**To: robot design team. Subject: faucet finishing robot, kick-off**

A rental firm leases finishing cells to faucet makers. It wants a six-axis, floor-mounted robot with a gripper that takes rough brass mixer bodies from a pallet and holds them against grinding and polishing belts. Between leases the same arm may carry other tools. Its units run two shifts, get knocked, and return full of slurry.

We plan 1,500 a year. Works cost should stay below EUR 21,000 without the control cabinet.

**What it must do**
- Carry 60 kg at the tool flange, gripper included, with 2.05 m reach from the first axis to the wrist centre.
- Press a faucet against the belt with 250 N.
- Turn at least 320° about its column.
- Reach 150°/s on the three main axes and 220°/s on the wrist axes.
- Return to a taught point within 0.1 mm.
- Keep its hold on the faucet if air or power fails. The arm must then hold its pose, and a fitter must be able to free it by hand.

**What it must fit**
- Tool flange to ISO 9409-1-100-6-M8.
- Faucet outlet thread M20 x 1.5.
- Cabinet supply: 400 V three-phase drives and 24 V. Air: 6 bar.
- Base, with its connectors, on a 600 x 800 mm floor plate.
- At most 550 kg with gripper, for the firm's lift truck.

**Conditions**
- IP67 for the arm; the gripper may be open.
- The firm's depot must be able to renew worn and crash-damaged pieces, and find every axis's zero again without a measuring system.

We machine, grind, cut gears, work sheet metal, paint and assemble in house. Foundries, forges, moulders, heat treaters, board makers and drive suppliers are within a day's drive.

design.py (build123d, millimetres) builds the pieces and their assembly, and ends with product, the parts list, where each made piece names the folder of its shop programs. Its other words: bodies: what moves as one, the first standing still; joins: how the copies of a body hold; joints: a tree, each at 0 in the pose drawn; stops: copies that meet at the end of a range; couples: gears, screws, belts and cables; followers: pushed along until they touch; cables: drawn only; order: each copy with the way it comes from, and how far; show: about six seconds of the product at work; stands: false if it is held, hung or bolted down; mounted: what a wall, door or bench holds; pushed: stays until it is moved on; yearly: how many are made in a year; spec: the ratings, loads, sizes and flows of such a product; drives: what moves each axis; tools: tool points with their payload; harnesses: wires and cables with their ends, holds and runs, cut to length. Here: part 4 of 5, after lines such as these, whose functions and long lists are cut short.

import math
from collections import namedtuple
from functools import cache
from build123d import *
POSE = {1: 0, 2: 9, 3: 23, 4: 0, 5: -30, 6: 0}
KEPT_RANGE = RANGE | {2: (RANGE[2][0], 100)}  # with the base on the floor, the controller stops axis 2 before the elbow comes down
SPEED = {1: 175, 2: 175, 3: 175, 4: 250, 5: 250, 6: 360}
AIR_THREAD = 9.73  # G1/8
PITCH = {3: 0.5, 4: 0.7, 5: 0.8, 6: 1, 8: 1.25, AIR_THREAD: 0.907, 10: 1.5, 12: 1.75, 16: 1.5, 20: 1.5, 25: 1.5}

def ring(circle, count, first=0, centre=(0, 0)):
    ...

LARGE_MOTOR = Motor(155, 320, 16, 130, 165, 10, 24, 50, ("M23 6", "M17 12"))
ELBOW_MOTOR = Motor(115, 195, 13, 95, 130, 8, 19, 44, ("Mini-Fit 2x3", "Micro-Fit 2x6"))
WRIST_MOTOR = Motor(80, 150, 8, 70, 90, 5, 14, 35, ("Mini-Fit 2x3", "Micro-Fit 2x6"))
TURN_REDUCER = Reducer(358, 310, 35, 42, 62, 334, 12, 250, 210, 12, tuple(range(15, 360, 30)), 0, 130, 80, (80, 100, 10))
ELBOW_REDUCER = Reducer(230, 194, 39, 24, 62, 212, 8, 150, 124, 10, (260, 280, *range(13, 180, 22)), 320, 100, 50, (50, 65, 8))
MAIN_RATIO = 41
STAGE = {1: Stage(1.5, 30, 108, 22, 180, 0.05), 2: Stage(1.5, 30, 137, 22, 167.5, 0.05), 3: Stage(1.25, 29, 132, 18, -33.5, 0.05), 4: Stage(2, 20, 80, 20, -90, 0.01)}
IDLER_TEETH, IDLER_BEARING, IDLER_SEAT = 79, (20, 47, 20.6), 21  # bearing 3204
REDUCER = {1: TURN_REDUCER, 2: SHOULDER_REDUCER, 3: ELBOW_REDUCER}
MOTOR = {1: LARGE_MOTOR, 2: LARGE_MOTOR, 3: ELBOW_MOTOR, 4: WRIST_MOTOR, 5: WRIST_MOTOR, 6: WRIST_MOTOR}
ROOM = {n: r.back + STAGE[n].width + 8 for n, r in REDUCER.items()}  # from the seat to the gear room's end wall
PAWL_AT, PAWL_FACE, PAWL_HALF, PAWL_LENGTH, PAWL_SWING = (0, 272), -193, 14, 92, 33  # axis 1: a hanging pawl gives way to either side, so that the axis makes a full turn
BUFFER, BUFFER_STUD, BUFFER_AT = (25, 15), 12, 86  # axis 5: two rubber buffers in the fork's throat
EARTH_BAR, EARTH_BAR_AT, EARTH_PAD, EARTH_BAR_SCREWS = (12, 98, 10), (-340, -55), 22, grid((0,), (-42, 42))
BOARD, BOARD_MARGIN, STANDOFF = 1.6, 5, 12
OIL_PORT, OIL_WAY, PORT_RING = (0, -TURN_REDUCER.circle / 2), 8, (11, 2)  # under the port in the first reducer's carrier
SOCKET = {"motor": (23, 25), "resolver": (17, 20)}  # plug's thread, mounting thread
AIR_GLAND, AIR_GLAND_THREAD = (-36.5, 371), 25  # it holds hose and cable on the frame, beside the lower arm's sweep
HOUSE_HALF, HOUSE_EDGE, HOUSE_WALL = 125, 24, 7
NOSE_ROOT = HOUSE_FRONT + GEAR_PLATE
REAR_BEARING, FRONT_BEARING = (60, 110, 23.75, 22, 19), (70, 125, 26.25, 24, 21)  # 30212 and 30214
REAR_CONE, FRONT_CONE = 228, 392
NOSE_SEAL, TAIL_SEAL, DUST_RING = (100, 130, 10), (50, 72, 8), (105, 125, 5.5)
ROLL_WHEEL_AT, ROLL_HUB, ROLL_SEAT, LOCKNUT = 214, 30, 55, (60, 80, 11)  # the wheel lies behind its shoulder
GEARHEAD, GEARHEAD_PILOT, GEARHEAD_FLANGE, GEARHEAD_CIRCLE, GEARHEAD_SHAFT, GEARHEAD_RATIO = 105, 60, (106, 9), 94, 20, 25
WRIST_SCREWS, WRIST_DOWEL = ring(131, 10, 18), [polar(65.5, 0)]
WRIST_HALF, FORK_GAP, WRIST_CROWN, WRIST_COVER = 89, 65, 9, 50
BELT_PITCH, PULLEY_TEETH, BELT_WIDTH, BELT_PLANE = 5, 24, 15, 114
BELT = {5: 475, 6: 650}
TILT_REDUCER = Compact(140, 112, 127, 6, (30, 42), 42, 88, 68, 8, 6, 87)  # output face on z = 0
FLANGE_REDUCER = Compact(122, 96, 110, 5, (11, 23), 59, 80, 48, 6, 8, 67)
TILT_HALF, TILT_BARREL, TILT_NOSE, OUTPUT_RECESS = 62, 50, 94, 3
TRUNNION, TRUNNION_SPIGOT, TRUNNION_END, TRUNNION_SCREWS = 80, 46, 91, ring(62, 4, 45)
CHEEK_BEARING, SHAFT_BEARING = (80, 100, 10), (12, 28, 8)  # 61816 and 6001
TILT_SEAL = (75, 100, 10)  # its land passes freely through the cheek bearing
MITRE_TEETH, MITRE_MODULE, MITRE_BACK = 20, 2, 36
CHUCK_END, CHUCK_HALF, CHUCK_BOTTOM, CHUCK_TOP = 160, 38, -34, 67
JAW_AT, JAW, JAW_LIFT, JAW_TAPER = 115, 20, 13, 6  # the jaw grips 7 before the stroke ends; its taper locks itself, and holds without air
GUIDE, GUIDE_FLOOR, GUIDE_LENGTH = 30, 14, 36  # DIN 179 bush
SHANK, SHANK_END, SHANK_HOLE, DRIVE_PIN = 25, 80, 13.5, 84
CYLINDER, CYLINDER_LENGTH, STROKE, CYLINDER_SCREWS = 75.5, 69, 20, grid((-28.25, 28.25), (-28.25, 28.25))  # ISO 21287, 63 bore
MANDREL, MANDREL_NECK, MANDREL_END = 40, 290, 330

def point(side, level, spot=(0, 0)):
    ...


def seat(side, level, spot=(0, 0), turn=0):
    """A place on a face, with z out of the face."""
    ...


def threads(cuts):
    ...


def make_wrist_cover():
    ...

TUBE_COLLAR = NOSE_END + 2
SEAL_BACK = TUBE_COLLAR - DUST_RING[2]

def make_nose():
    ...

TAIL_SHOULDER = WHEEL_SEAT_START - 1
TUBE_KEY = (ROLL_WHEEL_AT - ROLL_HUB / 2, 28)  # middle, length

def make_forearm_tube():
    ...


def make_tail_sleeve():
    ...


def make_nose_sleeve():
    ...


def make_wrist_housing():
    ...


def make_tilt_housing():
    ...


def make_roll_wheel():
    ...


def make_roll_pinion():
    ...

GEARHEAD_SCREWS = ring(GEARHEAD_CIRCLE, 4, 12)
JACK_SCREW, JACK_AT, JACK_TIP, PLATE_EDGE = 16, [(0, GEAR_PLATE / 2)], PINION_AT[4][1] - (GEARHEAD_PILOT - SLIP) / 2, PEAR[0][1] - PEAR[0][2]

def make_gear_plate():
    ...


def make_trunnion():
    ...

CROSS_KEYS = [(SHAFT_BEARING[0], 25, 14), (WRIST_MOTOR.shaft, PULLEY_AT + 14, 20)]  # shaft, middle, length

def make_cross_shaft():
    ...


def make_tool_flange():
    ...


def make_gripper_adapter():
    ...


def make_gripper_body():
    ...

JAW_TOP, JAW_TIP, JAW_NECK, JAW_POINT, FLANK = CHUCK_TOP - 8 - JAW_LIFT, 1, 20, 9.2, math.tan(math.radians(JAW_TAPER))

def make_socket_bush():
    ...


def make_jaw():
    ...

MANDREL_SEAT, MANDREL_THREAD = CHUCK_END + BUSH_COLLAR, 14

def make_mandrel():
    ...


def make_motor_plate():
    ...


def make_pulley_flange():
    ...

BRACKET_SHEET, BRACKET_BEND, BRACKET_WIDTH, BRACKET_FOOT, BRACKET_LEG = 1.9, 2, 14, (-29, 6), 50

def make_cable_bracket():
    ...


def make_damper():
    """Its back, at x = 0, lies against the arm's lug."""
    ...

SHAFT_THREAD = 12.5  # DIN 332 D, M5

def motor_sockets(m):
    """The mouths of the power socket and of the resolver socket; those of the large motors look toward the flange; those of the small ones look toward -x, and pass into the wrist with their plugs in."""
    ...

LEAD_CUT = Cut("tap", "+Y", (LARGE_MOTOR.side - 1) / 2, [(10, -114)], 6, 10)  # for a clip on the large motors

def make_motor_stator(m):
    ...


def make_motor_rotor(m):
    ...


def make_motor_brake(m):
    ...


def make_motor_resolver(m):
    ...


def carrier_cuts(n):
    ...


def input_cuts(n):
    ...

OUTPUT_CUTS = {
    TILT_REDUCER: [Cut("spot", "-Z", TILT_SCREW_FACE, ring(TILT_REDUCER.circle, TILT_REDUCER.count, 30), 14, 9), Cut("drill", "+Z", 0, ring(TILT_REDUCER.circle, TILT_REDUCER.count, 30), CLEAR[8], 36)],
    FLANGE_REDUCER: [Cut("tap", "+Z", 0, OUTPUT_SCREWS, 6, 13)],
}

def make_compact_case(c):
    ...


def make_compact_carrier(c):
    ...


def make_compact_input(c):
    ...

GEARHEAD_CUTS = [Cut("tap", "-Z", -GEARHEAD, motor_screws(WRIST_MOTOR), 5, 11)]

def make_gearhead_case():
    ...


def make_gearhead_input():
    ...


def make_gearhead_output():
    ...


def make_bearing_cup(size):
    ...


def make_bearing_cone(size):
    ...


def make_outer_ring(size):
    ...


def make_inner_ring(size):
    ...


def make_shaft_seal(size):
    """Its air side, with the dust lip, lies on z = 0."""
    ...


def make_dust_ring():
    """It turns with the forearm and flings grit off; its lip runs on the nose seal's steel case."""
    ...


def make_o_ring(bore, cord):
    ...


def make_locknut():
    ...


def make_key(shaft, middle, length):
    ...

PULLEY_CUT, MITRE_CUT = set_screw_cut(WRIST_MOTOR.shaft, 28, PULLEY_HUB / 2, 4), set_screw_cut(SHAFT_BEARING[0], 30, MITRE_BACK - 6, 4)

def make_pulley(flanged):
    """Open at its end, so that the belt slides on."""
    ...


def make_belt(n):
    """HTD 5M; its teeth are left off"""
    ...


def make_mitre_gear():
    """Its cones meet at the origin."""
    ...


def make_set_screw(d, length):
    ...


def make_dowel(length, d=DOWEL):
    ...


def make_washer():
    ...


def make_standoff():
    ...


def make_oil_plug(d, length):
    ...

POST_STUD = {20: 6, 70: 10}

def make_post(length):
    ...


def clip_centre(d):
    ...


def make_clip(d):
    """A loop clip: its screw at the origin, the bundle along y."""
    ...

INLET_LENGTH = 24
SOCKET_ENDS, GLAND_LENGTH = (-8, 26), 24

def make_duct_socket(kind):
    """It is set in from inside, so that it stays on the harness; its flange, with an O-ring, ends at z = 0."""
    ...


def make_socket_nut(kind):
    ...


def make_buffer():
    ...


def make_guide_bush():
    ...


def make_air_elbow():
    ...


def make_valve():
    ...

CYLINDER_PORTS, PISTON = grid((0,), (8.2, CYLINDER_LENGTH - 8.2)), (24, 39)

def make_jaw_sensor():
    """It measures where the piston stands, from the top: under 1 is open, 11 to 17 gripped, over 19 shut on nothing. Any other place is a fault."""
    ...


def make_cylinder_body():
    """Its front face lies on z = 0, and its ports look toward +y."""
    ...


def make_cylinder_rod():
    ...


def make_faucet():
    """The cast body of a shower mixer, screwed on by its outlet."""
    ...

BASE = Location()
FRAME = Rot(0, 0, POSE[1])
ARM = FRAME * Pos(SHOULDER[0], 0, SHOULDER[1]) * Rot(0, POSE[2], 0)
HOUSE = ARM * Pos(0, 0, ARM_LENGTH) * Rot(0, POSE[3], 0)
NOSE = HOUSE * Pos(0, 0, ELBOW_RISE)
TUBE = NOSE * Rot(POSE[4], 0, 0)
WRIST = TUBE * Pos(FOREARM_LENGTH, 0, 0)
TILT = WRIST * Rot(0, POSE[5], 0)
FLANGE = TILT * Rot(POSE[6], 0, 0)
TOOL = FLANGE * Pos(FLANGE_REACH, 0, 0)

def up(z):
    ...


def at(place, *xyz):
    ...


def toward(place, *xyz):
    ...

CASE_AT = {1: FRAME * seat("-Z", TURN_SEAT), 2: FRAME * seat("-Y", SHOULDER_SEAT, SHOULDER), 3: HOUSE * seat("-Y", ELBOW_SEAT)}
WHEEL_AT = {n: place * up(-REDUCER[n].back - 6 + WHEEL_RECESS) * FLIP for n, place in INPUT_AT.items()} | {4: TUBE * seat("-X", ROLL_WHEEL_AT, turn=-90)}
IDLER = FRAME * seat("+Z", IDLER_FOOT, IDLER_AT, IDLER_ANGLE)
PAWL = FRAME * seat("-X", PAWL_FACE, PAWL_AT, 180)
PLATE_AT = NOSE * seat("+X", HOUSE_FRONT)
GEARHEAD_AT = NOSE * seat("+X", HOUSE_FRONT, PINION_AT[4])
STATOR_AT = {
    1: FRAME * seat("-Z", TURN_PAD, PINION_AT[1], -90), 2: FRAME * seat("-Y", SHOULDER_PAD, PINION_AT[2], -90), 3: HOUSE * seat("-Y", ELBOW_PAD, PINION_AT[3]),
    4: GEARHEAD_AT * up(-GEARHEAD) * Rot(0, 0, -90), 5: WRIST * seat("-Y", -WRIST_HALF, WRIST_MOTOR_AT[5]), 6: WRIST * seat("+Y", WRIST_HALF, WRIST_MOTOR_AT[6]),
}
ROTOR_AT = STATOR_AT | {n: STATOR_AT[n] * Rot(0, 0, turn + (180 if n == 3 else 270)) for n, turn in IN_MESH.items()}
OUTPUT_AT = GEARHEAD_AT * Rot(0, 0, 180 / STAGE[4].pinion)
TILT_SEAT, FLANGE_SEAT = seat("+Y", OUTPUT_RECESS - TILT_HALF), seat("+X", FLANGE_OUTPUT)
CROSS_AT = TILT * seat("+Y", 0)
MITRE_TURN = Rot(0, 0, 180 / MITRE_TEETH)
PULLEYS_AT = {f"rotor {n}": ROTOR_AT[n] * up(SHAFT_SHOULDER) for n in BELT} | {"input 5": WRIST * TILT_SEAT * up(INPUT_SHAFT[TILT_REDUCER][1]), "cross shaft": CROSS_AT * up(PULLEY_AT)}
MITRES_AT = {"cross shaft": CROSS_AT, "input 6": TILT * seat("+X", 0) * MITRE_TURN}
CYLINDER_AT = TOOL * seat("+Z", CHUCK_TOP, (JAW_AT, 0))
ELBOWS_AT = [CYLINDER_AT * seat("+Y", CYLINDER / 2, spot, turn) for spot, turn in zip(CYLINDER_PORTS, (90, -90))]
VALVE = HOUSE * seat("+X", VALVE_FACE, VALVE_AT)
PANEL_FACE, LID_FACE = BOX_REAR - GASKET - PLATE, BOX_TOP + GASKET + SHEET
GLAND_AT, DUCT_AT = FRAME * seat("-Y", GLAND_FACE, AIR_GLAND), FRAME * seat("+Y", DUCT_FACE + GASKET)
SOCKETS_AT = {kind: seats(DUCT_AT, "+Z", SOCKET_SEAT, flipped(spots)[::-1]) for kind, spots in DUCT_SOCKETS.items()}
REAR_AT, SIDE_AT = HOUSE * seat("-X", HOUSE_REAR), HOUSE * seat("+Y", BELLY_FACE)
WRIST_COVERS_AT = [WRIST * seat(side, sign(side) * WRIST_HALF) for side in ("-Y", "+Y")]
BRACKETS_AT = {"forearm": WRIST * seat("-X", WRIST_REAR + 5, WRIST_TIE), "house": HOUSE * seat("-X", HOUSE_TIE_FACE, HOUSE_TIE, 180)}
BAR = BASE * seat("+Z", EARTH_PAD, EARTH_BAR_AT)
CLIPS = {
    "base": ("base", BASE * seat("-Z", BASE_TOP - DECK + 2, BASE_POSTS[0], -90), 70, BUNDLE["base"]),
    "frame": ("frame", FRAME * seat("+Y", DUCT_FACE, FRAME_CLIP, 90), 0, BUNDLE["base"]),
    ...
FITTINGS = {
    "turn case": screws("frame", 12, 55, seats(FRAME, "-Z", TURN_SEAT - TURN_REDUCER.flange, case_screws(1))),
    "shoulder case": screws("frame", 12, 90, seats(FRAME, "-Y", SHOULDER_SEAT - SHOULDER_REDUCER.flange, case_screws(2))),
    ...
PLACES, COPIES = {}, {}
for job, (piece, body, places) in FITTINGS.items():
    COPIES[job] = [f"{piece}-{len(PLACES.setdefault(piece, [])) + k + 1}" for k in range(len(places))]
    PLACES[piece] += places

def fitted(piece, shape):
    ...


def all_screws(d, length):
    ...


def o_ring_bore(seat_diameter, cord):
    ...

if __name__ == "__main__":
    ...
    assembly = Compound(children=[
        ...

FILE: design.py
        CASE_AT[1] * up(-ROOM[1] - REDUCER[1].seal[2]) * make_shaft_seal(REDUCER[1].seal),  # Large seal-1
        WRIST * seat("+Y", FORK_GAP + 2) * make_shaft_seal(TILT_SEAL),  # Tilt seal-1
        *[CASE_AT[n] * up(-ROOM[n] - REDUCER[n].seal[2]) * make_shaft_seal(REDUCER[n].seal) for n in (2, 3)],  # Small seal
        *[STATOR_AT[n] * make_motor_stator(LARGE_MOTOR) for n in (1, 2)],  # Large motor stator
        *[ROTOR_AT[n] * make_motor_rotor(LARGE_MOTOR) for n in (1, 2)],  # Large motor rotor
        *[STATOR_AT[n] * make_motor_brake(LARGE_MOTOR) for n in (1, 2)],  # Large motor brake
        *[STATOR_AT[n] * make_motor_resolver(LARGE_MOTOR) for n in (1, 2)],  # Large motor resolver
        STATOR_AT[3] * make_motor_stator(ELBOW_MOTOR),  # Elbow motor stator-1
        ROTOR_AT[3] * make_motor_rotor(ELBOW_MOTOR),  # Elbow motor rotor-1
        STATOR_AT[3] * make_motor_brake(ELBOW_MOTOR),  # Elbow motor brake-1
        STATOR_AT[3] * make_motor_resolver(ELBOW_MOTOR),  # Elbow motor resolver-1
        *[STATOR_AT[n] * make_motor_stator(WRIST_MOTOR) for n in (4, 5, 6)],  # Wrist motor stator
        *[ROTOR_AT[n] * make_motor_rotor(WRIST_MOTOR) for n in (4, 5, 6)],  # Wrist motor rotor
        *[STATOR_AT[n] * make_motor_brake(WRIST_MOTOR) for n in (4, 5, 6)],  # Wrist motor brake
        *[STATOR_AT[n] * make_motor_resolver(WRIST_MOTOR) for n in (4, 5, 6)],  # Wrist motor resolver
        *[STATOR_AT[n] * up(3) * make_o_ring(o_ring_bore(LARGE_MOTOR.pilot, 2), 2) for n in (1, 2)],  # Large motor O-ring
        STATOR_AT[3] * up(3) * make_o_ring(o_ring_bore(ELBOW_MOTOR.pilot, 2), 2),  # Elbow motor O-ring-1
        PLATE_AT * make_gear_plate(),  # Gear plate-1
        NOSE * seat("+X", NOSE_ROOT - TAIL_SEAL[2]) * make_shaft_seal(TAIL_SEAL),  # Tail seal-1
        GEARHEAD_AT * make_gearhead_case(),  # Gearhead case-1
        ROTOR_AT[4] * up(GEARHEAD) * make_gearhead_input(),  # Gearhead input-1
        OUTPUT_AT * make_gearhead_output(),  # Gearhead output-1
        OUTPUT_AT * make_roll_pinion(),  # Roll pinion-1
        NOSE * make_nose(),  # Nose-1
        NOSE * seat("-X", REAR_CONE + REAR_BEARING[2]) * make_bearing_cup(REAR_BEARING),  # Rear bearing cup-1
        NOSE * seat("-X", REAR_CONE + REAR_BEARING[2]) * make_bearing_cone(REAR_BEARING),  # Rear bearing cone-1
        NOSE * seat("+X", FRONT_CONE - FRONT_BEARING[2]) * make_bearing_cup(FRONT_BEARING),  # Front bearing cup-1
        NOSE * seat("+X", FRONT_CONE - FRONT_BEARING[2]) * make_bearing_cone(FRONT_BEARING),  # Front bearing cone-1
        NOSE * seat("-X", SEAL_BACK) * make_shaft_seal(NOSE_SEAL),  # Nose seal-1
        TUBE * make_forearm_tube(),  # Forearm tube-1
        TUBE * seat("-X", TAIL_SHOULDER) * make_tail_sleeve(),  # Tail sleeve-1
        TUBE * seat("-X", TUBE_COLLAR) * make_nose_sleeve(),  # Nose sleeve-1
        TUBE * seat("-X", TUBE_COLLAR) * make_dust_ring(),  # Dust ring-1
        TUBE * seat("+X", 0, turn=90) * make_key(ROLL_SEAT, *TUBE_KEY),  # Tube key-1
        WHEEL_AT[4] * make_roll_wheel(),  # Roll wheel-1
        TUBE * seat("+X", REAR_CONE) * make_locknut(),  # Locknut-1
        WRIST * make_wrist_housing(),  # Wrist housing-1
        *[place * make_cable_bracket() for place in BRACKETS_AT.values()],  # Cable bracket
        *[place * make_wrist_cover() for place in WRIST_COVERS_AT],  # Wrist cover
        *[STATOR_AT[n] * make_motor_plate() for n in BELT],  # Motor plate
        *[PULLEYS_AT[f"rotor {n}"] * make_pulley(True) for n in BELT],  # Pulley
        *[PULLEYS_AT[body] * make_pulley(False) for body in ("input 5", "cross shaft")],  # Plain pulley
        *[ROTOR_AT[n] * up(WRIST_MOTOR.reach) * make_pulley_flange() for n in BELT],  # Pulley flange
        WRIST * seat("-Y", -BELT_PLANE) * make_belt(5),  # Tilt belt-1
        WRIST * seat("+Y", BELT_PLANE) * make_belt(6),  # Flange belt-1
        WRIST * TILT_SEAT * make_compact_case(TILT_REDUCER),  # Tilt reducer case-1
        TILT * TILT_SEAT * make_compact_carrier(TILT_REDUCER),  # Tilt reducer carrier-1
        WRIST * TILT_SEAT * make_compact_input(TILT_REDUCER),  # Tilt reducer input-1
        TILT * make_tilt_housing(),  # Tilt housing-1
        CROSS_AT * make_trunnion(),  # Trunnion-1
        CROSS_AT * up(TRUNNION_END - 3 - CHEEK_BEARING[2]) * make_outer_ring(CHEEK_BEARING),  # Cheek bearing outer-1
        *[CROSS_AT * up(y) * make_outer_ring(SHAFT_BEARING) for y in (MITRE_BACK, TRUNNION_END - SHAFT_BEARING[2])],  # Shaft bearing outer
        CROSS_AT * up(TRUNNION_END - 3 - CHEEK_BEARING[2]) * make_inner_ring(CHEEK_BEARING),  # Cheek bearing inner-1
        *[CROSS_AT * up(y) * make_inner_ring(SHAFT_BEARING) for y in (MITRE_BACK, TRUNNION_END - SHAFT_BEARING[2])],  # Shaft bearing inner
        CROSS_AT * make_cross_shaft(),  # Cross shaft-1
        CROSS_AT * make_key(*CROSS_KEYS[0]),  # Mitre key-1
        CROSS_AT * make_key(*CROSS_KEYS[1]),  # Pulley key-1
        *[place * make_mitre_gear() for place in MITRES_AT.values()],  # Mitre gear
        TILT * FLANGE_SEAT * make_compact_case(FLANGE_REDUCER),  # Flange reducer case-1
        FLANGE * FLANGE_SEAT * make_compact_carrier(FLANGE_REDUCER),  # Flange reducer carrier-1
        TILT * FLANGE_SEAT * MITRE_TURN * make_compact_input(FLANGE_REDUCER),  # Flange reducer input-1
        FLANGE * seat("+X", 0) * make_tool_flange(),  # Tool flange-1
        TOOL * seat("+X", 0) * make_gripper_adapter(),  # Gripper adapter-1
        TOOL * make_gripper_body(),  # Gripper body-1
        TOOL * seat("+X", CHUCK_END) * make_socket_bush(),  # Socket bush-1
        TOOL * seat("-Y", 30, (DRIVE_PIN, 0)) * make_dowel(60),  # Drive pin-1
        TOOL * Pos(JAW_AT, 0, GUIDE_FLOOR) * make_guide_bush(),  # Guide bush-1
        TOOL * Pos(JAW_AT, 0, 0) * make_jaw(),  # Jaw-1
        CYLINDER_AT * make_cylinder_body(),  # Cylinder body-1
        CYLINDER_AT * make_cylinder_rod(),  # Cylinder rod-1
        CYLINDER_AT * make_jaw_sensor(),  # Jaw sensor-1
        *[place * make_air_elbow() for place in ELBOWS_AT],  # Air elbow
        VALVE * make_valve(),  # Valve-1
        TOOL * seat("+X", 0) * make_mandrel(),  # Mandrel-1
        TOOL * seat("+X", MANDREL_END, turn=-90) * make_faucet(),  # Faucet-1
        *fitted("Standoff", make_standoff()),  # Standoff
        *fitted("Washer", make_washer()),  # Washer
        *fitted("Dowel", make_dowel(20)),  # Dowel
        *fitted("Long dowel", make_dowel(32)),  # Long dowel
        *fitted("Buffer", make_buffer()),  # Buffer
        *fitted("Damper", make_damper()),  # Damper
        *fitted("Set screw M4x5", make_set_screw(4, 5)),  # Set screw M4x5
        *fitted("Set screw M6x8", make_set_screw(6, 8)),  # Set screw M6x8
        *fitted("Set screw M6x16", make_set_screw(6, JACK_SCREW)),  # Set screw M6x16
        *fitted("Large oil plug", make_oil_plug(16, 9)),  # Large oil plug
        *fitted("Small oil plug", make_oil_plug(AIR_THREAD, 8)),  # Small oil plug
        *fitted("Post 20", make_post(20)),  # Post 20
        *fitted("Post 70", make_post(70)),  # Post 70
        *fitted("Clip 13", make_clip(13)),  # Clip 13
        *fitted("Clip 15", make_clip(15)),  # Clip 15
        *fitted("Clip 18", make_clip(18)),  # Clip 18
        *fitted("Clip 21", make_clip(21)),  # Clip 21
        *fitted("Motor socket", make_duct_socket("motor")),  # Motor socket
        *fitted("Resolver socket", make_duct_socket("resolver")),  # Resolver socket
        *fitted("Motor socket nut", make_socket_nut("motor")),  # Motor socket nut
        *fitted("Resolver socket nut", make_socket_nut("resolver")),  # Resolver socket nut
        *all_screws(3, 6),  # Screw M3x6
        *all_screws(3, 8),  # Screw M3x8
        *all_screws(4, 10),  # Screw M4x10
        *all_screws(4, 25),  # Screw M4x25
        *all_screws(5, 6),  # Screw M5x6
        *all_screws(5, 10),  # Screw M5x10
        *all_screws(5, 12),  # Screw M5x12
        *all_screws(5, 14),  # Screw M5x14
        *all_screws(5, 16),  # Screw M5x16
        *all_screws(5, 20),  # Screw M5x20
        *all_screws(5, 40),  # Screw M5x40
        *all_screws(6, 10),  # Screw M6x10
        *all_screws(6, 16),  # Screw M6x16
        *all_screws(6, 20),  # Screw M6x20
        *all_screws(6, 25),  # Screw M6x25
        *all_screws(6, 90),  # Screw M6x90
        *all_screws(8, 25),  # Screw M8x25
        *all_screws(8, 30),  # Screw M8x30
        *all_screws(8, 45),  # Screw M8x45
        *all_screws(8, 55),  # Screw M8x55
        *all_screws(8, 120),  # Screw M8x120
        *all_screws(10, 30),  # Screw M10x30
        *all_screws(10, 35),  # Screw M10x35
        *all_screws(12, 35),  # Screw M12x35
        *all_screws(12, 45),  # Screw M12x45
        *all_screws(12, 55),  # Screw M12x55
        *all_screws(12, 90),  # Screw M12x90
    ])


# Pieces

WHITE, IRON, CAST_ALUMINIUM, GEAR_STEEL, ALLOY_STEEL = "#ece8dc paint", "ductile iron", "aluminium A356", "case-hardening steel 16MnCr5", "alloy steel 42CrMo4"
NAME = {1: "Turn", 2: "Shoulder", 3: "Elbow", 4: "Roll"}
MOTOR_COPY = {1: ("Large", 1), 2: ("Large", 2), 3: ("Elbow", 1), 4: ("Wrist", 1), 5: ("Wrist", 2), 6: ("Wrist", 3)}
CABLE_TUBE = {1: "Large cable tube-1", 2: "Long cable tube-1", 3: "Small cable tube-1"}
TUBE_SEAL = {1: "Large seal-1", 2: "Small seal-1", 3: "Small seal-2"}


def made(material, finish, *names):
    return {name: {"folder": name.lower().replace(" ", "_"), "material": material, "finish": finish} for name in names}


def bought(what, material, finish, grams, *threads):
    return {"bought": what, "material": material, "finish": finish, "grams": grams} | ({"threads": list(threads)} if threads else {})


def thread(male, d, start, end, pitch=None, side="Z", spot=(0, 0)):
    return {"male": male, "d": d, "pitch": pitch or PITCH[d], "from": point(side, start, spot), "to": point(side, end, spot)}


def motor_pieces(size, what, finish, grams, **holes):
    parts = zip(("stator", "rotor", "brake", "resolver"), (finish, "steel", "blackened steel", "copper"), grams)
    return {f"{size} motor {part}": bought(f"AC servo motor {what}, 400 V, with 24 V brake, resolver of ratio 0.5 and thermistor", "steel", look, mass, *holes.get(part, ())) for part, look, mass in parts}


def reducer_pieces(name, what, grams, cuts=((), (), ()), parts=("case", "carrier", "input"), finish="blackened steel"):
    return {f"{name} {part}": bought(what, "steel", look, mass, *threads(holes)) for part, look, mass, holes in zip(parts, (finish, "steel", "steel"), grams, cuts)}


def seal(size, grams, kind="AS"):
    return bought("rotary shaft seal {} x {} x {} with dust lip, type {}, FKM".format(*size, kind), "rubber FKM", "black rubber", grams)


def motor(n, *parts):
    return [f"{MOTOR_COPY[n][0]} motor {part}-{MOTOR_COPY[n][1]}" for part in parts or ("stator", "rotor", "brake", "resolver")]


def stator(n):
    return motor(n, "stator", "brake", "resolver", *["O-ring"] * (n < 4))


def reducer(name):
    return [f"{name} reducer {part}-1" for part in ("case", "carrier", "input")]


PIECES = {
    **made(IRON, WHITE, "Base", "Frame", "Lower arm", "Nose", "Forearm tube", "Tilt housing"),
    **made(CAST_ALUMINIUM, WHITE, "Elbow housing", "Rear cover", "Side cover", "Duct cover", "Wrist housing", "Wrist cover"),
    **made(GEAR_STEEL, "steel", *[f"{name} {gear}" for name in NAME.values() for gear in ("wheel", "pinion")], "Turn idler", "Socket bush", "Jaw", "Tail sleeve", "Nose sleeve"),
    **made(ALLOY_STEEL, "steel", "Cross shaft", "Idler stud"),
    **made(ALLOY_STEEL, "blackened steel", "Trunnion", "Tool flange", "Mandrel"),
    **made("steel C45", "blackened steel", "Large cable tube", "Long cable tube", "Small cable tube"),
    **made("aluminium 6061-T6", WHITE, "Gear plate"),
    **made("aluminium 7075-T6", "black anodised aluminium", "Gripper adapter", "Gripper body"),
    **made("mild steel S235", WHITE, "Bottom plate", "Board cover", "Arm hatch"),
    **made("mild steel S235", "zinc steel", "Connector plate", "Motor plate", "Cable bracket", "Pulley flange", "Stop pawl"),
    **made("rubber NBR", "black rubber", "Connector gasket", "Board gasket", "Hatch gasket", "Rear gasket", "Side gasket", "Duct gasket", "Bottom gasket", "Damper"),
    **made("rubber NBR", "#4a4640 rubber", "Lower cap", "Upper cap"),
    **made("silicone", "grey rubber", "Keypad"),
    **made("FR4", "green", "Measuring board", "Brake board"),
    **motor_pieces("Large", "4.5 kW, 20 N m, to 5500 rpm, IP67, oil-tight shaft", WHITE, (13500, 4800, 2400, 300), stator=threads([LEAD_CUT])),
    **motor_pieces("Elbow", "2 kW, 8 N m, to 5500 rpm, oil-tight shaft", "black paint", (5600, 1900, 1100, 200)),
    **motor_pieces("Wrist", "0.85 kW, 2.7 N m, to 4500 rpm", "black paint", (1950, 650, 420, 80), rotor=[thread(False, 5, WRIST_MOTOR.reach, WRIST_MOTOR.reach - SHAFT_THREAD)]),
    **reducer_pieces("Turn reducer", "hollow cycloidal reducer 358, 41 to 1, 1960 N m, with angular-contact bearings, output seal and oil port", (27000, 19000, 6000), ((), carrier_cuts(1), input_cuts(1))),
    **reducer_pieces("Shoulder reducer", "twin-disc cycloidal reducer 298 x 136, bore 54, 41 to 1, 3100 N m, with roller bearings and output seal", (21500, 27500, 5500), ((), carrier_cuts(2), input_cuts(2))),
    **reducer_pieces("Elbow reducer", "twin-disc cycloidal reducer 230 x 86, bore 54, 41 to 1, 1225 N m, with roller bearings and output seal", (10000, 7500, 3300), ((), carrier_cuts(3), input_cuts(3)), finish=WHITE),
    **reducer_pieces("Tilt reducer", "cycloidal reducer 140, 87 to 1, 268 N m, with crossed roller bearing and seals", (1500, 1600, 250)),
    **reducer_pieces("Flange reducer", "cycloidal reducer 122, 67 to 1, 122 N m, with crossed roller bearing and seals", (1300, 2100, 300), ((), OUTPUT_CUTS[FLANGE_REDUCER], ())),
    **reducer_pieces("Gearhead", "planetary gearbox 80, 25 to 1, 110 N m, backlash under 3 arcmin", (1900, 700, 200), (GEARHEAD_CUTS, (), ()), ("case", "output", "input")),
    **{f"Rear bearing {part}": bought("taper roller bearing 30212, 60 x 110 x 23.75", "bearing steel 100Cr6", "steel", grams) for part, grams in (("cup", 300), ("cone", 600))},
    **{f"Front bearing {part}": bought("taper roller bearing 30214, 70 x 125 x 26.25", "bearing steel 100Cr6", "steel", grams) for part, grams in (("cup", 412), ("cone", 838))},
    **{f"Cheek bearing {part}": bought("sealed ball bearing 61816-2RS, 80 x 100 x 10", "bearing steel 100Cr6", "steel", 75) for part in ("outer", "inner")},
    **{f"Shaft bearing {part}": bought("sealed ball bearing 6001-2RS C3, 12 x 28 x 8", "bearing steel 100Cr6", "steel", 11) for part in ("outer", "inner")},
    **{f"Idler bearing {part}": bought("double-row angular-contact ball bearing 3204 C3, 20 x 47 x 20.6", "bearing steel 100Cr6", "steel", 80) for part in ("outer", "inner")},
    "Large seal": seal(TURN_REDUCER.seal, 60),
    "Tilt seal": seal(TILT_SEAL, 66),
    "Small seal": seal(ELBOW_REDUCER.seal, 32),
    "Tail seal": seal(TAIL_SEAL, 37),
    "Nose seal": seal(NOSE_SEAL, 110, "BS"),
    "Dust ring": bought("axial shaft seal (gamma ring) {} x {} x {}, stainless case, FKM lip".format(*DUST_RING), "stainless steel", "stainless steel", 45),
    "Port O-ring": {"bought": "ORING {}x{}".format(*PORT_RING)},
    **{f"{NAME[n]} O-ring": {"bought": f"ORING {o_ring_bore(r.pilot, 3)}x3"} for n, r in REDUCER.items()},
    **{f"{MOTOR_COPY[n][0]} motor O-ring": {"bought": f"ORING {o_ring_bore(MOTOR[n].pilot, 2)}x2"} for n in (1, 3)},
    "Locknut": bought("self-locking slotted shaft nut M60x2", "steel", "blackened steel", 160, thread(False, LOCKNUT[0], 0, -LOCKNUT[2], 2)),
    "Tube key": bought("parallel key DIN 6885-3 A 16 x 7 x 28", "steel C45", "steel", 22),
    "Mitre key": bought("parallel key DIN 6885 A 4 x 4 x 14", "steel C45", "steel", 2),
    "Pulley key": bought("parallel key DIN 6885 A 5 x 5 x 20", "steel C45", "steel", 4),
    **{name: bought(f"timing pulley HTD 5M, 24 teeth, 15 mm belt, {flanges}, bore 14, keyway, tapped for a set screw", "aluminium 6061", "aluminium", 55, *threads([PULLEY_CUT])) for name, flanges in (("Pulley", "one flange"), ("Plain pulley", "no flange"))},
    **{f"{name} belt": bought(f"timing belt HTD 5M, 15 wide, endless, {BELT[n]} long", "rubber", "black rubber", BELT[n] // 20) | {"flexible": True} for name, n in (("Tilt", 5), ("Flange", 6))},
    "Mitre gear": bought("hardened mitre gear, module 2, 20 teeth, bore 12, keyway, tapped for a set screw", "steel", "steel", 100, *threads([MITRE_CUT])),
    "Cylinder body": bought("compact air cylinder 63 x 20, magnetic piston, inside thread M10", "aluminium", "aluminium", 700, *[thread(False, AIR_THREAD, CYLINDER / 2, CYLINDER / 2 - 7.5, side="Y", spot=spot) for spot in CYLINDER_PORTS]),
    "Cylinder rod": bought("compact air cylinder 63 x 20, magnetic piston, inside thread M10", "stainless steel", "stainless steel", 200, thread(False, 10, JAW_TOP - CHUCK_TOP, JAW_TOP - CHUCK_TOP + 16)),
    "Jaw sensor": bought("magnetic position sensor for a cylinder's groove, 25 mm range, repeats to 0.2 mm, 24 V, IO-Link, with its clamp and a spiral cord", "nylon", "black plastic", 10),
    "Guide bush": bought("hardened bush DIN 179 A 20 x 30 x 36", "bearing steel 100Cr6", "steel", 110),
    "Air elbow": bought("push-in elbow G1/8, 8 mm tube, 10 bar", "brass", "#e2321c plastic", 14, thread(True, AIR_THREAD, 0, -6)),
    "Air inlet": bought("push-in bulkhead union M16x1, 8 mm tube, 10 bar", "brass", "nickel", 32, thread(True, 16, 0, -INLET_LENGTH, 1)),
    "Inlet nut": bought("bulkhead nut M16x1", "brass", "nickel", 4, thread(False, 16, 0, 4, 1)),
    "Valve": bought("pneumatic solenoid valve 5/2, spring return, G1/8, 24 V DC 3 W, with non-return inlet fitting, push-in fittings, silencers and terminal box", "aluminium", "aluminium", 190),
    "Faucet": bought("rough brass casting of a shower mixer", "brass", "nickel", 900, thread(False, 20, 0, MANDREL_THREAD + 3)),  # the user's work, no part of the robot
    "Power socket": bought("modular heavy-duty bulkhead connector 16 B, 500 V, 6 pins of 40 A, 16 pins of 16 A and a leading earth contact", "aluminium", "grey paint", 260),
    "Signal socket": bought("M23 flange socket, 12 pins", "brass", "nickel", 50),
    "User socket": bought("M12 panel socket, 4 pins, mounting thread M16x1.5", "brass", "nickel", 22, thread(True, 16, 0, -10)),
    "Earth bar": bought("brass earth terminal bar, 10 ways to 6 mm2", "brass", "brass", 88),
    **{f"{kind.capitalize()} socket": bought(f"M{plug} panel socket, {pins} pins, IP67, rear mounting M{d}x1.5, with O-ring", "brass", "nickel", grams, thread(True, d, 0, 12))
       for (kind, (plug, d)), pins, grams in zip(SOCKET.items(), (6, 12), (60, 35))},
    **{f"{kind.capitalize()} socket nut": bought(f"panel nut M{d}x1.5", "brass", "nickel", round(0.35 * d), thread(False, d, 0, 4)) for kind, (plug, d) in SOCKET.items()},
    "Air gland": bought("cable gland M25x1.5, IP68, with a two-hole seal for 8 and 5 mm", "brass", "nickel", 48, thread(True, AIR_GLAND_THREAD, 0, -7)),
    "Battery": bought("lithium thionyl chloride primary battery pack 7.2 V 2.6 Ah, with fuse, in a holder", "ABS", "black plastic", 55),
    "Pawl screw": bought("shoulder screw ISO 7379, 12 x 20, M10", "steel", "blackened steel", 42, thread(True, 10, 0, -16)),
    "Buffer": bought("rubber buffer 25 x 15 with M6 stud, NBR 70", "rubber NBR", "black rubber", 16, thread(True, 6, 0, -BUFFER_STUD)),
    "Large oil plug": bought("screw plug M16x1.5 with captive sealing washer", "mild steel S235", "zinc steel", 20, thread(True, 16, 0, -9)),
    "Small oil plug": bought("screw plug G1/8 with captive sealing washer", "mild steel S235", "zinc steel", 8, thread(True, AIR_THREAD, 0, -8)),
    "Standoff": {"bought": f"STANDOFF M3x{STANDOFF}"},
    "Washer": {"bought": "ISO7089 M6"},
    "Dowel": {"bought": "ISO2338 8x20"},
    "Long dowel": {"bought": "ISO2338 8x32"},
    "Drive pin": {"bought": "ISO2338 8x60"},
    **{f"Post {post}": bought(f"hexagon standoff M6 x {post}, male and female", "steel", "zinc steel", round(0.65 * post), thread(True, 6, 0, -POST_STUD[post]), thread(False, 6, post, post - 9)) for body, foot, post, d in CLIPS.values() if post},
    **{f"Clip {d}": bought(f"vinyl-dipped steel cable clip, loop {d}, for M6", "steel", "black plastic", round(0.7 * d)) for body, foot, post, d in CLIPS.values()},
    **{piece: {"bought": piece.replace("Set screw", "ISO4026")} for piece in PLACES if piece.startswith("Set screw")},
    **{piece: {"bought": piece.replace("Screw", "ISO4762")} for piece in PLACES if piece.startswith("Screw")},
}

# Bodies and joins

BODIES = {
    "base": ["Base-1"],
    "frame": ["Frame-1", "Turn reducer case-1", "Shoulder reducer case-1", "Turn O-ring-1", "Shoulder O-ring-1", TUBE_SEAL[1], TUBE_SEAL[2], *stator(1), *stator(2),
              "Idler stud-1", "Idler bearing inner-1", "Pawl screw-1", "Duct gasket-1", "Duct cover-1", "Air gland-1"],
    "pawl": ["Stop pawl-1"],
    "idler": ["Turn idler-1", "Idler bearing outer-1"],
    "arm": ["Lower arm-1", "Lower cap-1", "Upper cap-1", "Hatch gasket-1", "Arm hatch-1", "Shoulder reducer carrier-1", "Elbow reducer carrier-1", CABLE_TUBE[2], CABLE_TUBE[3]],
    "house": ["Elbow housing-1", "Rear gasket-1", "Rear cover-1", "Side gasket-1", "Side cover-1", "Elbow reducer case-1", "Elbow O-ring-1", TUBE_SEAL[3], "Cable bracket-2", *stator(3), *stator(4),
              "Gear plate-1", "Tail seal-1", "Gearhead case-1", "Nose-1", "Rear bearing cup-1", "Front bearing cup-1", "Nose seal-1", "Valve-1"],
    "forearm": ["Forearm tube-1", "Tail sleeve-1", "Nose sleeve-1", "Dust ring-1", "Rear bearing cone-1", "Front bearing cone-1", "Tube key-1", "Roll wheel-1", "Locknut-1", "Wrist housing-1", "Cable bracket-1", "Wrist cover-1", "Wrist cover-2",
                "Motor plate-1", "Motor plate-2", *stator(5), *stator(6), "Tilt belt-1", "Flange belt-1", "Tilt reducer case-1", "Cheek bearing outer-1", "Tilt seal-1"],
    "tilt": ["Tilt housing-1", "Tilt reducer carrier-1", "Trunnion-1", "Cheek bearing inner-1", "Shaft bearing outer-1", "Shaft bearing outer-2", "Flange reducer case-1"],
    "flange": ["Tool flange-1", "Flange reducer carrier-1", "Gripper adapter-1", "Gripper body-1", "Socket bush-1", "Guide bush-1", "Drive pin-1", "Cylinder body-1", "Jaw sensor-1", "Air elbow-1", "Air elbow-2"],
    "mandrel": ["Mandrel-1", "Faucet-1"],
    "jaw": ["Jaw-1", "Cylinder rod-1"],
    **{f"input {n}": [f"{NAME[n]} reducer input-1", f"{NAME[n]} wheel-1"] for n in REDUCER},
    **{f"rotor {n}": [*motor(n, "rotor"), f"{NAME[n]} pinion-1"] for n in REDUCER},
    "input 4": ["Gearhead output-1", "Roll pinion-1"],
    "rotor 4": [*motor(4, "rotor"), "Gearhead input-1"],
    "input 5": ["Tilt reducer input-1", "Plain pulley-1"],
    "rotor 5": [*motor(5, "rotor"), "Pulley-1", "Pulley flange-1"],
    "input 6": ["Flange reducer input-1", "Mitre gear-2"],
    "cross shaft": ["Cross shaft-1", "Mitre gear-1", "Mitre key-1", "Pulley key-1", "Plain pulley-2", "Shaft bearing inner-1", "Shaft bearing inner-2"],
    "rotor 6": [*motor(6, "rotor"), "Pulley-2", "Pulley flange-2"],
}
for job, (piece, body, places) in FITTINGS.items():
    BODIES[body] += COPIES[job]

# Bought seals, dowels, pins and standoffs are drawn at nominal size; their interference lies in their own tolerances
PRESSED = [
    *[(CABLE_TUBE[n], f"{NAME[n]} reducer carrier-1") for n in REDUCER],
    *[(*COPIES[f"carrier dowel {n}"], f"{NAME[n]} reducer carrier-1") for n in REDUCER],
    *[(f"{NAME[n]} pinion-1", *motor(n, "rotor")) for n in REDUCER],
    *zip(TUBE_SEAL.values(), ("Frame-1", "Frame-1", "Elbow housing-1")), ("Tail seal-1", "Gear plate-1"), ("Nose seal-1", "Nose-1"), ("Tilt seal-1", "Wrist housing-1"),
    ("Idler bearing outer-1", "Turn idler-1"), ("Idler bearing inner-1", "Idler stud-1"), ("Idler stud-1", "Frame-1"), ("Roll wheel-1", "Forearm tube-1"), ("Guide bush-1", "Gripper body-1"),
    ("Roll pinion-1", "Gearhead output-1"), ("Gearhead input-1", *motor(4, "rotor")),  # the gearhead grips the motor's shaft with its own clamping hub
    ("Rear bearing cup-1", "Nose-1"), ("Front bearing cup-1", "Nose-1"), ("Rear bearing cone-1", "Forearm tube-1"), ("Front bearing cone-1", "Forearm tube-1"),
    ("Tail sleeve-1", "Forearm tube-1"), ("Nose sleeve-1", "Forearm tube-1"), ("Dust ring-1", "Nose sleeve-1"), ("Cheek bearing outer-1", "Wrist housing-1"), ("Cheek bearing inner-1", "Trunnion-1"),
    *[(f"Shaft bearing {part}-{k}", seat_in) for k in (1, 2) for part, seat_in in (("outer", "Trunnion-1"), ("inner", "Cross shaft-1"))],
    ("Pulley-1", *motor(5, "rotor")), ("Pulley-2", *motor(6, "rotor")), ("Plain pulley-1", "Tilt reducer input-1"), ("Plain pulley-2", "Cross shaft-1"),
    ("Mitre gear-1", "Cross shaft-1"), ("Mitre gear-2", "Flange reducer input-1"), ("Socket bush-1", "Gripper body-1"), ("Drive pin-1", "Gripper body-1"),
    *[(copy, seat_in) for job, seat_in in (("standoffs", "Board cover-1"), ("nose dowels", "Nose-1"), ("wrist dowel", "Wrist housing-1"), ("tool dowel", "Tool flange-1")) for copy in COPIES[job]],
]
SNAPPED = [("Lower cap-1", "Lower arm-1"), ("Upper cap-1", "Lower arm-1")]
GLUED = [("Keypad-1", "Board cover-1")]
JOINS = [[*pair, join] for join, pairs in (("press", PRESSED), ("snap", SNAPPED), ("glue", GLUED), ("clamp", [("Jaw sensor-1", "Cylinder body-1")])) for pair in pairs]

# Joints and drives

AXES = {1: ("base", "frame", FRAME, (0, 0, 1)), 2: ("frame", "arm", ARM, (0, 1, 0)), 3: ("arm", "house", HOUSE, (0, 1, 0)),
        4: ("house", "forearm", TUBE, (1, 0, 0)), 5: ("forearm", "tilt", TILT, (0, 1, 0)), 6: ("tilt", "flange", TOOL, (1, 0, 0))}


def shaft(body, on, place, n):
    """A shaft that turns all round, parallel to axis n."""
    return {"name": body, "type": "hinge", "on": on, "moves": body, "at": place.position, "axis": toward(AXES[n][2], *AXES[n][3])}

# The controller keeps each range. Just beyond it, but for axis 2 forward, stand the pawl of axis 1, the dampers of axes 2 and 3 and the buffers of axis 5, which are renewed after a crash. Axes 4 and 6 make more than a turn, and have no stop.
JOINTS = [
    *[{"name": f"axis {n}", "type": "hinge", "on": on, "moves": moves, "at": place.position, "axis": toward(place, *way), "range": [end - POSE[n] for end in KEPT_RANGE[n]]} for n, (on, moves, place, way) in AXES.items()],
    {"name": "jaw", "type": "slide", "on": "flange", "moves": "jaw", "at": CYLINDER_AT.position, "axis": toward(CYLINDER_AT), "range": [0, JAW_LIFT]},
    {"name": "mandrel", "type": "slide", "on": "flange", "moves": "mandrel", "at": at(TOOL, CHUCK_END, 0, 0), "axis": toward(TOOL, 1, 0, 0), "range": [0, MANDREL_SEAT - SHANK_END + 4],
     "after": {"jaw": JAW_LIFT}, "comes_out": True, "holds_by": ["Jaw-1", "Mandrel-1"]},
    *[shaft(f"input {n}", on, place, n) for n, on, place in ((1, "frame", CASE_AT[1]), (2, "frame", CASE_AT[2]), (3, "house", CASE_AT[3]), (4, "house", GEARHEAD_AT), (5, "forearm", WRIST * TILT_SEAT), (6, "tilt", TILT * FLANGE_SEAT))],
    shaft("cross shaft", "tilt", CROSS_AT * up(TILT_HALF), 5),
    shaft("idler", "frame", IDLER, 1),
    {"name": "pawl", "type": "hinge", "on": "frame", "moves": "pawl", "at": PAWL.position, "axis": toward(PAWL), "range": [-PAWL_SWING, PAWL_SWING], "holds_by": "load"},
    *[shaft(f"rotor {n}", on, ROTOR_AT[n], min(n, 5)) for n, on in ((1, "frame"), (2, "frame"), (3, "house"), (4, "house"), (5, "forearm"), (6, "forearm"))],
]
COUPLES = [
    *[{"follows": f"input {n}", "drive": f"axis {n}", "ratio": hand * MAIN_RATIO, "between": [f"{NAME[n]} reducer input-1", f"{NAME[n]} reducer {part}-1"], "unit": True} for n, hand, part in ((1, 1, "carrier"), (2, -1, "carrier"), (3, 1, "carrier"))],
    *[{"follows": f"rotor {n}", "drive": f"input {n}", "ratio": -STAGE[n].wheel / STAGE[n].pinion, "between": [f"{NAME[n]} pinion-1", f"{NAME[n]} wheel-1"]} for n in (2, 3)],
    {"follows": "idler", "drive": "input 1", "ratio": -STAGE[1].wheel / IDLER_TEETH, "between": ["Turn idler-1", "Turn wheel-1"]},
    {"follows": "rotor 1", "drive": "idler", "ratio": -IDLER_TEETH / STAGE[1].pinion, "between": ["Turn pinion-1", "Turn idler-1"]},
    {"follows": "input 4", "drive": "axis 4", "ratio": -STAGE[4].wheel / STAGE[4].pinion, "between": ["Roll pinion-1", "Roll wheel-1"]},
    {"follows": "rotor 4", "drive": "input 4", "ratio": GEARHEAD_RATIO, "between": ["Gearhead input-1", "Gearhead output-1"], "unit": True},
    {"follows": "input 5", "drive": "axis 5", "ratio": -TILT_REDUCER.ratio, "between": ["Tilt reducer input-1", "Tilt reducer carrier-1"], "unit": True},
    {"follows": "rotor 5", "drive": "input 5", "between": ["Pulley-1", "Plain pulley-1"], "belt": "Tilt belt-1"},
    {"follows": "input 6", "drive": "axis 6", "ratio": -FLANGE_REDUCER.ratio, "between": ["Flange reducer input-1", "Flange reducer carrier-1"], "unit": True},
    {"follows": "cross shaft", "drive": "input 6", "ratio": -1, "between": ["Mitre gear-1", "Mitre gear-2"]},
    {"follows": "rotor 6", "drive": "cross shaft", "between": ["Pulley-2", "Plain pulley-2"], "belt": "Flange belt-1"},
]
TORQUE = {1: (1960, 4900), 2: (3100, 6200), 3: (1225, 2450), 4: (220, 450), 5: (200, 500), 6: (120, 240)}
DRIVES = [
    *[{"joint": f"axis {n}", "by": motor(n, "stator", "rotor"), "rated": rated, "peak": peak, "speed": SPEED[n], "brake": True} | ({"with": "axis 5"} if n == 6 else {}) for n, (rated, peak) in TORQUE.items()],
    {"joint": "jaw", "by": ["Cylinder body-1", "Cylinder rod-1"], "rated": 1750, "peak": 1870, "speed": 100},
]

# Order of assembly
# Screws, set screws and threaded fittings go in with locking and sealing compound. Nose, gear plate, gearhead, wrist flange, wrist covers, the main reducers' carriers, cable tubes and seal sleeves go on with flange sealant.
# So do the tilt reducer's case and carrier, the flange reducer's case and the trunnion, which close the belt room and the tilt housing.
# Axes 1 to 4 are filled with oil through their plugs, and the tilt housing with grease. Compound, sealant, oil and grease are not drawn


def put(copies, place, way=(0, 0, 1), travel=150):
    return {"put": [copies] if isinstance(copies, str) else copies, "from": toward(place, *way), "travel": travel}


def fit(*jobs):
    """Each small part comes along its own axis."""
    length = lambda piece: int(piece.rpartition("x")[2]) + 2 if piece.startswith("Screw") else 50 if piece == FITTINGS["jack"][0] else 16
    return [put(COPIES[job], FITTINGS[job][2][0], travel=length(FITTINGS[job][0])) for job in jobs]


def sideways(job, place, spots, length):
    """Screws behind a flange are brought in from the side."""
    return [{"put": [screw], "path": [toward(place, -length, 0, 0), toward(place, 0, *spot)]} for screw, spot in zip(COPIES[job], spots)]


def clips(*names):
    return fit(*[job for name in names for job in (f"{name} post", f"{name} clip", f"{name} clip screw") if job in FITTINGS])


def group(name, first, *steps):
    return {"group": name, "steps": [{"put": [first] if isinstance(first, str) else first}, *steps]}


BACK, UP, DOWN, LEFT, RIGHT, AHEAD = (-1, 0, 0), (0, 0, 1), (0, 0, -1), (0, 1, 0), (0, -1, 0), (1, 0, 0)


def main_drive(n):
    """Seal, reducer and motor go into their housing. Tube and dowel are pressed in first, while the carrier's back is bare and stands on a ring anvil."""
    name, job = NAME[n], NAME[n].lower()
    case, carrier, shaft = reducer(name)
    return [
        put(TUBE_SEAL[n], CASE_AT[n]),
        group(f"{job} reducer", [carrier, case, shaft], put(CABLE_TUBE[n], CASE_AT[n], travel=170), *fit(f"carrier dowel {n}"),
              put(f"{name} O-ring-1", CASE_AT[n], DOWN), put(f"{name} wheel-1", WHEEL_AT[n]), *fit(f"wheel {n}")),
        put(f"@{job} reducer", CASE_AT[n], travel=170), *fit(f"{job} case"),
        group(f"{job} motor", motor(n), put(motor(n, "O-ring"), STATOR_AT[n]), put(f"{name} pinion-1", STATOR_AT[n]), *fit(f"pinion {n}")),
        put(f"@{job} motor", STATOR_AT[n], DOWN, 220), *fit(f"motor {n}"),
    ]


def wrist_drive(n, belt):
    """The motor is plugged before it goes in. The belt slides on from the side, and is tensioned in the motor plate's slots."""
    return [
        group(f"wrist motor {n}", motor(n), put(f"Motor plate-{n - 4}", STATOR_AT[n]), *fit(f"motor {n}"), put(f"Pulley-{n - 4}", STATOR_AT[n]), *fit(f"pulley {n - 4}")),
        put(f"@wrist motor {n}", STATOR_AT[n], travel=170), *fit(f"motor plate {n}"), put(belt, STATOR_AT[n]), put(f"Pulley flange-{n - 4}", STATOR_AT[n]), *fit(f"pulley flange {n}"),
    ]


ORDER = [
    {"put": ["Base-1"]},
    put("Earth bar-1", BASE), *fit("earth bar", "base drain"), put("Port O-ring-1", BASE),
    group("frame", "Frame-1", group("idler", "Turn idler-1", put(["Idler bearing outer-1", "Idler bearing inner-1"], FRAME, DOWN)),
          {"put": ["@idler"], "path": [toward(IDLER, 0, 0, -3), toward(IDLER, -60, 0, 0), toward(IDLER, 0, 0, -130)]}, put("Idler stud-1", FRAME, DOWN),
          *main_drive(1), *main_drive(2), *fit("filler", "drain", "shoulder plugs"), put("Air gland-1", GLAND_AT, travel=60), put("Stop pawl-1", PAWL, travel=35), put("Pawl screw-1", PAWL, travel=40)),
    put("@frame", BASE), *fit("turn carrier"),
    group("lower arm", "Lower arm-1", *fit("dampers", "damper washers", "damper screws")), put("@lower arm", ARM, RIGHT), *fit("shoulder carrier"),
    group("elbow", "Elbow housing-1", *main_drive(3), put("Cable bracket-2", HOUSE, BACK), *fit("house bracket", "elbow plugs")),
    put("@elbow", ARM, LEFT), *fit("elbow carrier"),
    group("nose", "Nose-1", put("Rear bearing cup-1", NOSE, BACK), put(["Front bearing cup-1", "Front bearing cone-1"], NOSE, AHEAD), put("Nose seal-1", NOSE, AHEAD),
          group("tube", "Forearm tube-1", put(["Tail sleeve-1", "Nose sleeve-1"], NOSE, BACK, 270), put("Dust ring-1", NOSE, BACK, 270)), put("@tube", NOSE, AHEAD, 270),
          put("Rear bearing cone-1", NOSE, BACK), put("Locknut-1", NOSE, BACK), {"put": ["Tube key-1"], "path": [toward(TUBE, 0, 0, 10), toward(TUBE, -80, 0, 0)]}, put("Roll wheel-1", NOSE, BACK), *fit("nose dowels"),
          group("roll drive", "Gear plate-1", put("Tail seal-1", NOSE, AHEAD), put(["Gearhead case-1", "Gearhead input-1", "Gearhead output-1"], NOSE, BACK), *sideways("gearhead", NOSE, GEARHEAD_SCREWS, 21),
                put("Roll pinion-1", NOSE, AHEAD), *fit("pinion 4"), put(motor(4), NOSE, BACK), *fit("motor 4")),
          put("@roll drive", NOSE, BACK), *fit("jack")),  # the mesh is set at its tightest tooth, and the gearhead's screws are tightened
    put("@nose", NOSE, AHEAD, 280), *fit("nose", "nose plugs", "nut port"),
    group("wrist", "Wrist housing-1", *fit("buffer 1", "buffer 2"), put("Tilt housing-1", WRIST, AHEAD), put(reducer("Tilt"), WRIST, RIGHT), *fit("tilt case", "tilt carrier"), put("Plain pulley-1", WRIST, RIGHT), *fit("pulley 3"),
          put("Tilt seal-1", WRIST, LEFT),
          group("trunnion", "Trunnion-1", put(["Cheek bearing outer-1", "Cheek bearing inner-1"], WRIST, RIGHT),
                put(["Shaft bearing outer-1", "Shaft bearing inner-1"], WRIST, RIGHT), put(["Shaft bearing outer-2", "Shaft bearing inner-2"], WRIST, LEFT), put("Cross shaft-1", WRIST, LEFT),
                put(["Mitre key-1", "Pulley key-1"], CROSS_AT, AHEAD), put("Mitre gear-1", WRIST, RIGHT), put("Plain pulley-2", WRIST, LEFT), *fit("mitre 1", "pulley 4")),
          put("@trunnion", WRIST, LEFT), *fit("trunnion"),
          group("flange drive", reducer("Flange"), put("Mitre gear-2", TILT, BACK), *fit("mitre 2")), put("@flange drive", TILT, AHEAD), *fit("flange case"),
          put("Tool flange-1", TILT, AHEAD), *fit("tool flange", "tool dowel"),
          put("Cable bracket-1", WRIST, BACK), *fit("forearm bracket"), *wrist_drive(5, "Tilt belt-1"), *wrist_drive(6, "Flange belt-1"), *fit("wrist dowel")),
    put("@wrist", WRIST, AHEAD), *sideways("wrist", TUBE, WRIST_SCREWS, 31),
    *fit("frame earth", "arm earth"), *clips("base", "frame", "arm low", "arm high", "house", "air base"),
    group("duct", "Duct cover-1", put(COPIES["motor sockets"] + COPIES["resolver sockets"], DUCT_AT, DOWN), *fit("motor nuts", "resolver nuts")),
    *[{"put": [copy], "path": [toward(FRAME, 0, 60, 0), toward(FRAME, 450, 0, 0)]} for copy in ("Duct gasket-1", "@duct")], *fit("duct cover"), *clips("cover lead", "motor lead"),
    put("Hatch gasket-1", ARM, LEFT, 20), put("Arm hatch-1", ARM, LEFT, 20), *fit("hatch"),
    group("connectors", "Connector plate-1", put(["Power socket-1", "Signal socket-1", "User socket-1", "Air inlet-1"], BASE, BACK), put("Inlet nut-1", BASE, AHEAD), *fit("power socket", "signal socket", "earth")),
    put("Connector gasket-1", BASE, BACK), put("@connectors", BASE, BACK), *fit("connector plate"),
    group("boards", "Board cover-1", put(COPIES["standoffs"], BASE), put(["Keypad-1", "Battery-1"], BASE, DOWN), put(["Measuring board-1", "Brake board-1"], BASE, DOWN), *fit("boards", "battery")),
    put("Board gasket-1", BASE, travel=60), put("@boards", BASE, travel=60), *fit("board cover"),
    put("Bottom gasket-1", BASE, DOWN), put("Bottom plate-1", BASE, DOWN), *fit("bottom plate"),
    put(["Lower cap-1", "Upper cap-1"], ARM, RIGHT),
    put("Side gasket-1", SIDE_AT), put("Side cover-1", SIDE_AT), *fit("side washers", "side cover"),
    put("Rear gasket-1", REAR_AT), put("Rear cover-1", REAR_AT), *fit("rear washers", "rear cover"),
    *[step for k, place in enumerate(WRIST_COVERS_AT, 1) for step in (put(f"Wrist cover-{k}", place), *fit(f"wrist cover {k}"))],
    put("Gripper adapter-1", TOOL, AHEAD), *fit("adapter"),
    group("gripper", "Gripper body-1", put("Socket bush-1", TOOL, AHEAD), put("Guide bush-1", TOOL), put("Drive pin-1", TOOL, RIGHT)), put("@gripper", TOOL, AHEAD), *fit("gripper"),
    put("Mandrel-1", TOOL, AHEAD), put("Faucet-1", TOOL, AHEAD),
    group("cylinder", ["Cylinder body-1", "Cylinder rod-1"], put("Jaw-1", TOOL, DOWN), put("Jaw sensor-1", TOOL, BACK), put(["Air elbow-1", "Air elbow-2"], TOOL, LEFT)), put("@cylinder", TOOL), *fit("cylinder"),
    put("Valve-1", VALVE, travel=30), *fit("valve"), *clips("air arm 1", "air arm 2", "air arm 3", "air nose 1", "air nose 2"),
]


# Electrics. The controller stands in a cabinet of its own; its cables end at the base's connector plate.
# Motor power: six servo drives in the cabinet, 3 x 400 V -> power socket -> three cores to each motor. Cores and contacts bear the current of the rated torque without end, and twice that for seconds.
# Base, axis 1, duct, lower arm, elbow and wrist are one sealed room. In it the cores are single, fine-stranded and loose in a sleeve, so that they take the twist of axes 1 to 4.
# The main harness is fed in from the open duct, down through axis 1 and along axis 2, with all its plugs on, and comes out the same way. Outside, only jacketed cables run, from the duct's cover to motors 1 and 2.
# Earth: the power socket's leading contact -> earth bar, on a bare pad of the base -> each motor, the connector plate, and a screw on a bare pad of frame and lower arm.
# Brakes: 24 V, 4 A from the cabinet's brake contactor -> power socket -> brake board (a diode, a clamp for fast closing and a button for release by hand, to each axis) -> two cores to each motor.
# Release by hand: 24 V, 2 A from the cabinet, or in a power cut from the battery box -> power socket -> the brake board's buttons.
# Resolvers and thermistors: three screened pairs and two cores from each motor -> measuring board, which earths the screens -> RS-485 and the thermistor chain -> signal socket.
# Measuring board: 24 V, 0.1 A from the signal socket. When that is off, the 7.2 V battery takes over, and the board pulses the resolvers to count the turns.
# Stop: buttons and gate switches open the cabinet's two motor contactors and its brake contactor; the springs then apply all six brakes.
# Gripper: 24 V, 0.13 A from an output of the cabinet -> user socket -> valve; 6 bar from the air inlet -> valve -> two coiled hoses -> cylinder; jaw sensor -> the valve's terminal box -> user socket -> an IO-Link port of the cabinet.
# Without current, the valve's spring keeps the jaw shut; without air, the jaw's taper does.

BRAKE_AMPS = {1: 1, 2: 1, 3: 0.7, 4: 0.4, 5: 0.4, 6: 0.4}
SIGNAL_NETS = ["+24V", "GND", "RS485_A", "RS485_B", "PTC0", "PTC6"]
RELEASE_NETS = ["+24V", "GND", "RELEASE", "GND"]
BRAKE_NETS = [f"BRAKE{n}" for n in MOTOR] + ["GND"] * len(MOTOR)
RESOLVER_NETS = {n: ["EXC+", f"SIN{n}", f"COS{n}", "GND", "GND", f"PTC{n - 1}", "EXC-", "REF", "REF", "GND", None, f"PTC{n}"] for n in MOTOR}
RESOLVER_PAIRS, THERMISTOR_PINS = [(1, 7, 4), (2, 8, 5), (3, 9, 10)], (6, 12)  # two cores and their screen
RESOLVER_PINS = {n: [6 * ((n - 1) % 2) + pin + row for row in (0, 12) for pin in range(1, 7)] for n in MOTOR}
RESOLVER_SOCKET = {n: f"J{(n + 3) // 2}" for n in MOTOR}  # two motors share a socket of the board
MOTOR_WIRE = {1: (4, 12.3), 2: (4, 15.4), 3: (1, 6.2), 4: (0.5, 2.1), 5: (0.5, 2.1), 6: (0.5, 2.1)}  # mm2, A at rated torque
COLOURS = ["white", "brown", "green", "yellow", "grey", "pink", "blue", "red"]
SOCKET_BACK = PANEL_FACE + 12


def held(*names):
    places = {name: CLIPS[name][1] * up(CLIPS[name][2]) for name in names}
    return {name: {"by": COPIES[f"{name} clip"][0], "at": at(place, *clip_centre(CLIPS[name][3])), "along": toward(place, 0, 1, 0), "after": COPIES[f"{name} clip"][0]} for name, place in places.items()}


def tied(k, body, after):
    place = BRACKETS_AT[body]
    return {f"{body} tie": {"tie": f"Cable bracket-{k}", "at": at(place, BRACKET_FOOT[0] - 5.5, 0, BRACKET_LEG - 13), "along": toward(place), "after": after}}


def sleeved(*via):
    return {"via": list(via), "cover": "sleeve"}


def way(place, *points):
    return [at(place, *p) for p in points]


def motor_plugs(n):
    place, (out, row) = STATOR_AT[n], (UP, AHEAD) if MOTOR[n] is LARGE_MOTOR else (BACK, UP)
    return {f"{kind} {n}": {"on": motor(n)[0], "by": plug, "at": at(place, *mouth), "out": toward(place, *out), "row": toward(place, *row), "keyed": "by its axis label"}
            for kind, plug, mouth in zip(("motor", "resolver"), MOTOR[n].plugs, motor_sockets(MOTOR[n]))}


PARTING = {f"{kind} {n}": (x + shift, HOUSE_HALF - HOUSE_WALL - off, 150)  # the wrist is unplugged behind the rear cover
           for n, x in ((5, -118), (6, -74)) for kind, shift, off in (("motor", 0, 6), ("resolver", 22, 4))}


def parting(out, **words):
    return {f"{name} parting": {"on": "Elbow housing-1", "by": WRIST_MOTOR.plugs[name.startswith("resolver")], "at": at(HOUSE, *spot), "out": toward(HOUSE, *out), "row": toward(HOUSE, *AHEAD), "keyed": "by its axis label",
                                **{key: word.format(name) for key, word in words.items()}} for name, spot in PARTING.items()}


def power_cores(n):
    size, amps = MOTOR_WIRE[n]
    return [(f"U{n}", size, "black", amps), (f"V{n}", size, "brown", amps), ("PE", size, "green-yellow", 0), (f"BRAKE{n}", 0.34, "red", BRAKE_AMPS[n]), ("GND", 0.34, "blue", BRAKE_AMPS[n]), (f"W{n}", size, "grey", amps)]


def motor_wires(n, feeds, source, pins, end=""):
    """Feeds: where the six pins of the motor's plug come from. Source, pins: the same for the resolver's plug."""
    return [
        *[[net, feed, f"motor {n}{end}.{k}", f"{mm2} mm2 PTFE flex 600 V {colour}", load] for k, (feed, (net, mm2, colour, load)) in enumerate(zip(feeds, power_cores(n)), 1)],
        *[[RESOLVER_NETS[n][k - 1], f"{source}.{pins[k - 1]}", f"resolver {n}{end}.{k}", "0.14 mm2 PTFE flex 600 V white", 0.01] for k in THERMISTOR_PINS],
    ]


def resolver_pairs(n, source, pins, end=""):
    return [{"kind": "2x0.14 screened twisted pair, PTFE, torsion robot cable", "d": 2.5, "from": source, "to": f"resolver {n}{end}",
             "cores": [[RESOLVER_NETS[n][k - 1], str(pins[k - 1]), str(k), colour, 0.02] for k, colour in zip(pair, ("white", "brown", "screen"))]} for pair in RESOLVER_PAIRS]


def from_base(n):
    return RESOLVER_SOCKET[n], RESOLVER_PINS[n], " parting" * (n in BELT)


def panel_end(copy, by, level, spot, **words):
    return {"on": copy, "by": by, "at": point("X", level, spot), "out": AHEAD, "row": LEFT, **words}


def bar_end(ways, out):
    pins = {str(k): at(BAR, out[0] * EARTH_BAR[0] / 2, y, EARTH_BAR[2] / 2) for k, y in enumerate(ways, 1)}
    return {"on": "Earth bar-1", "by": "ferrule", "at": sum(pins.values(), Vector()) / len(pins), "out": out, "row": LEFT, "pins": pins}


def socket_backs(n):
    ends = {}
    for (kind, places), count in zip(SOCKETS_AT.items(), (6, 12)):
        back = places[n - 1] * up(SOCKET_ENDS[0])
        pins = {str(k): at(back, *spot) for k, spot in enumerate(ring(SOCKET[kind][0] / 2, count), 1)}
        ends[f"{kind} {n}"] = {"on": COPIES[f"{kind} sockets"][n - 1], "by": "solder", "at": back.position, "out": toward(back, *DOWN), "row": toward(back, *AHEAD), "pins": pins}
    return ends


WIRED = COPIES["wrist"][-1]  # the long harnesses go in while every cover is still off
ARM_HARNESS = {
    "name": "Arm", "after": WIRED,
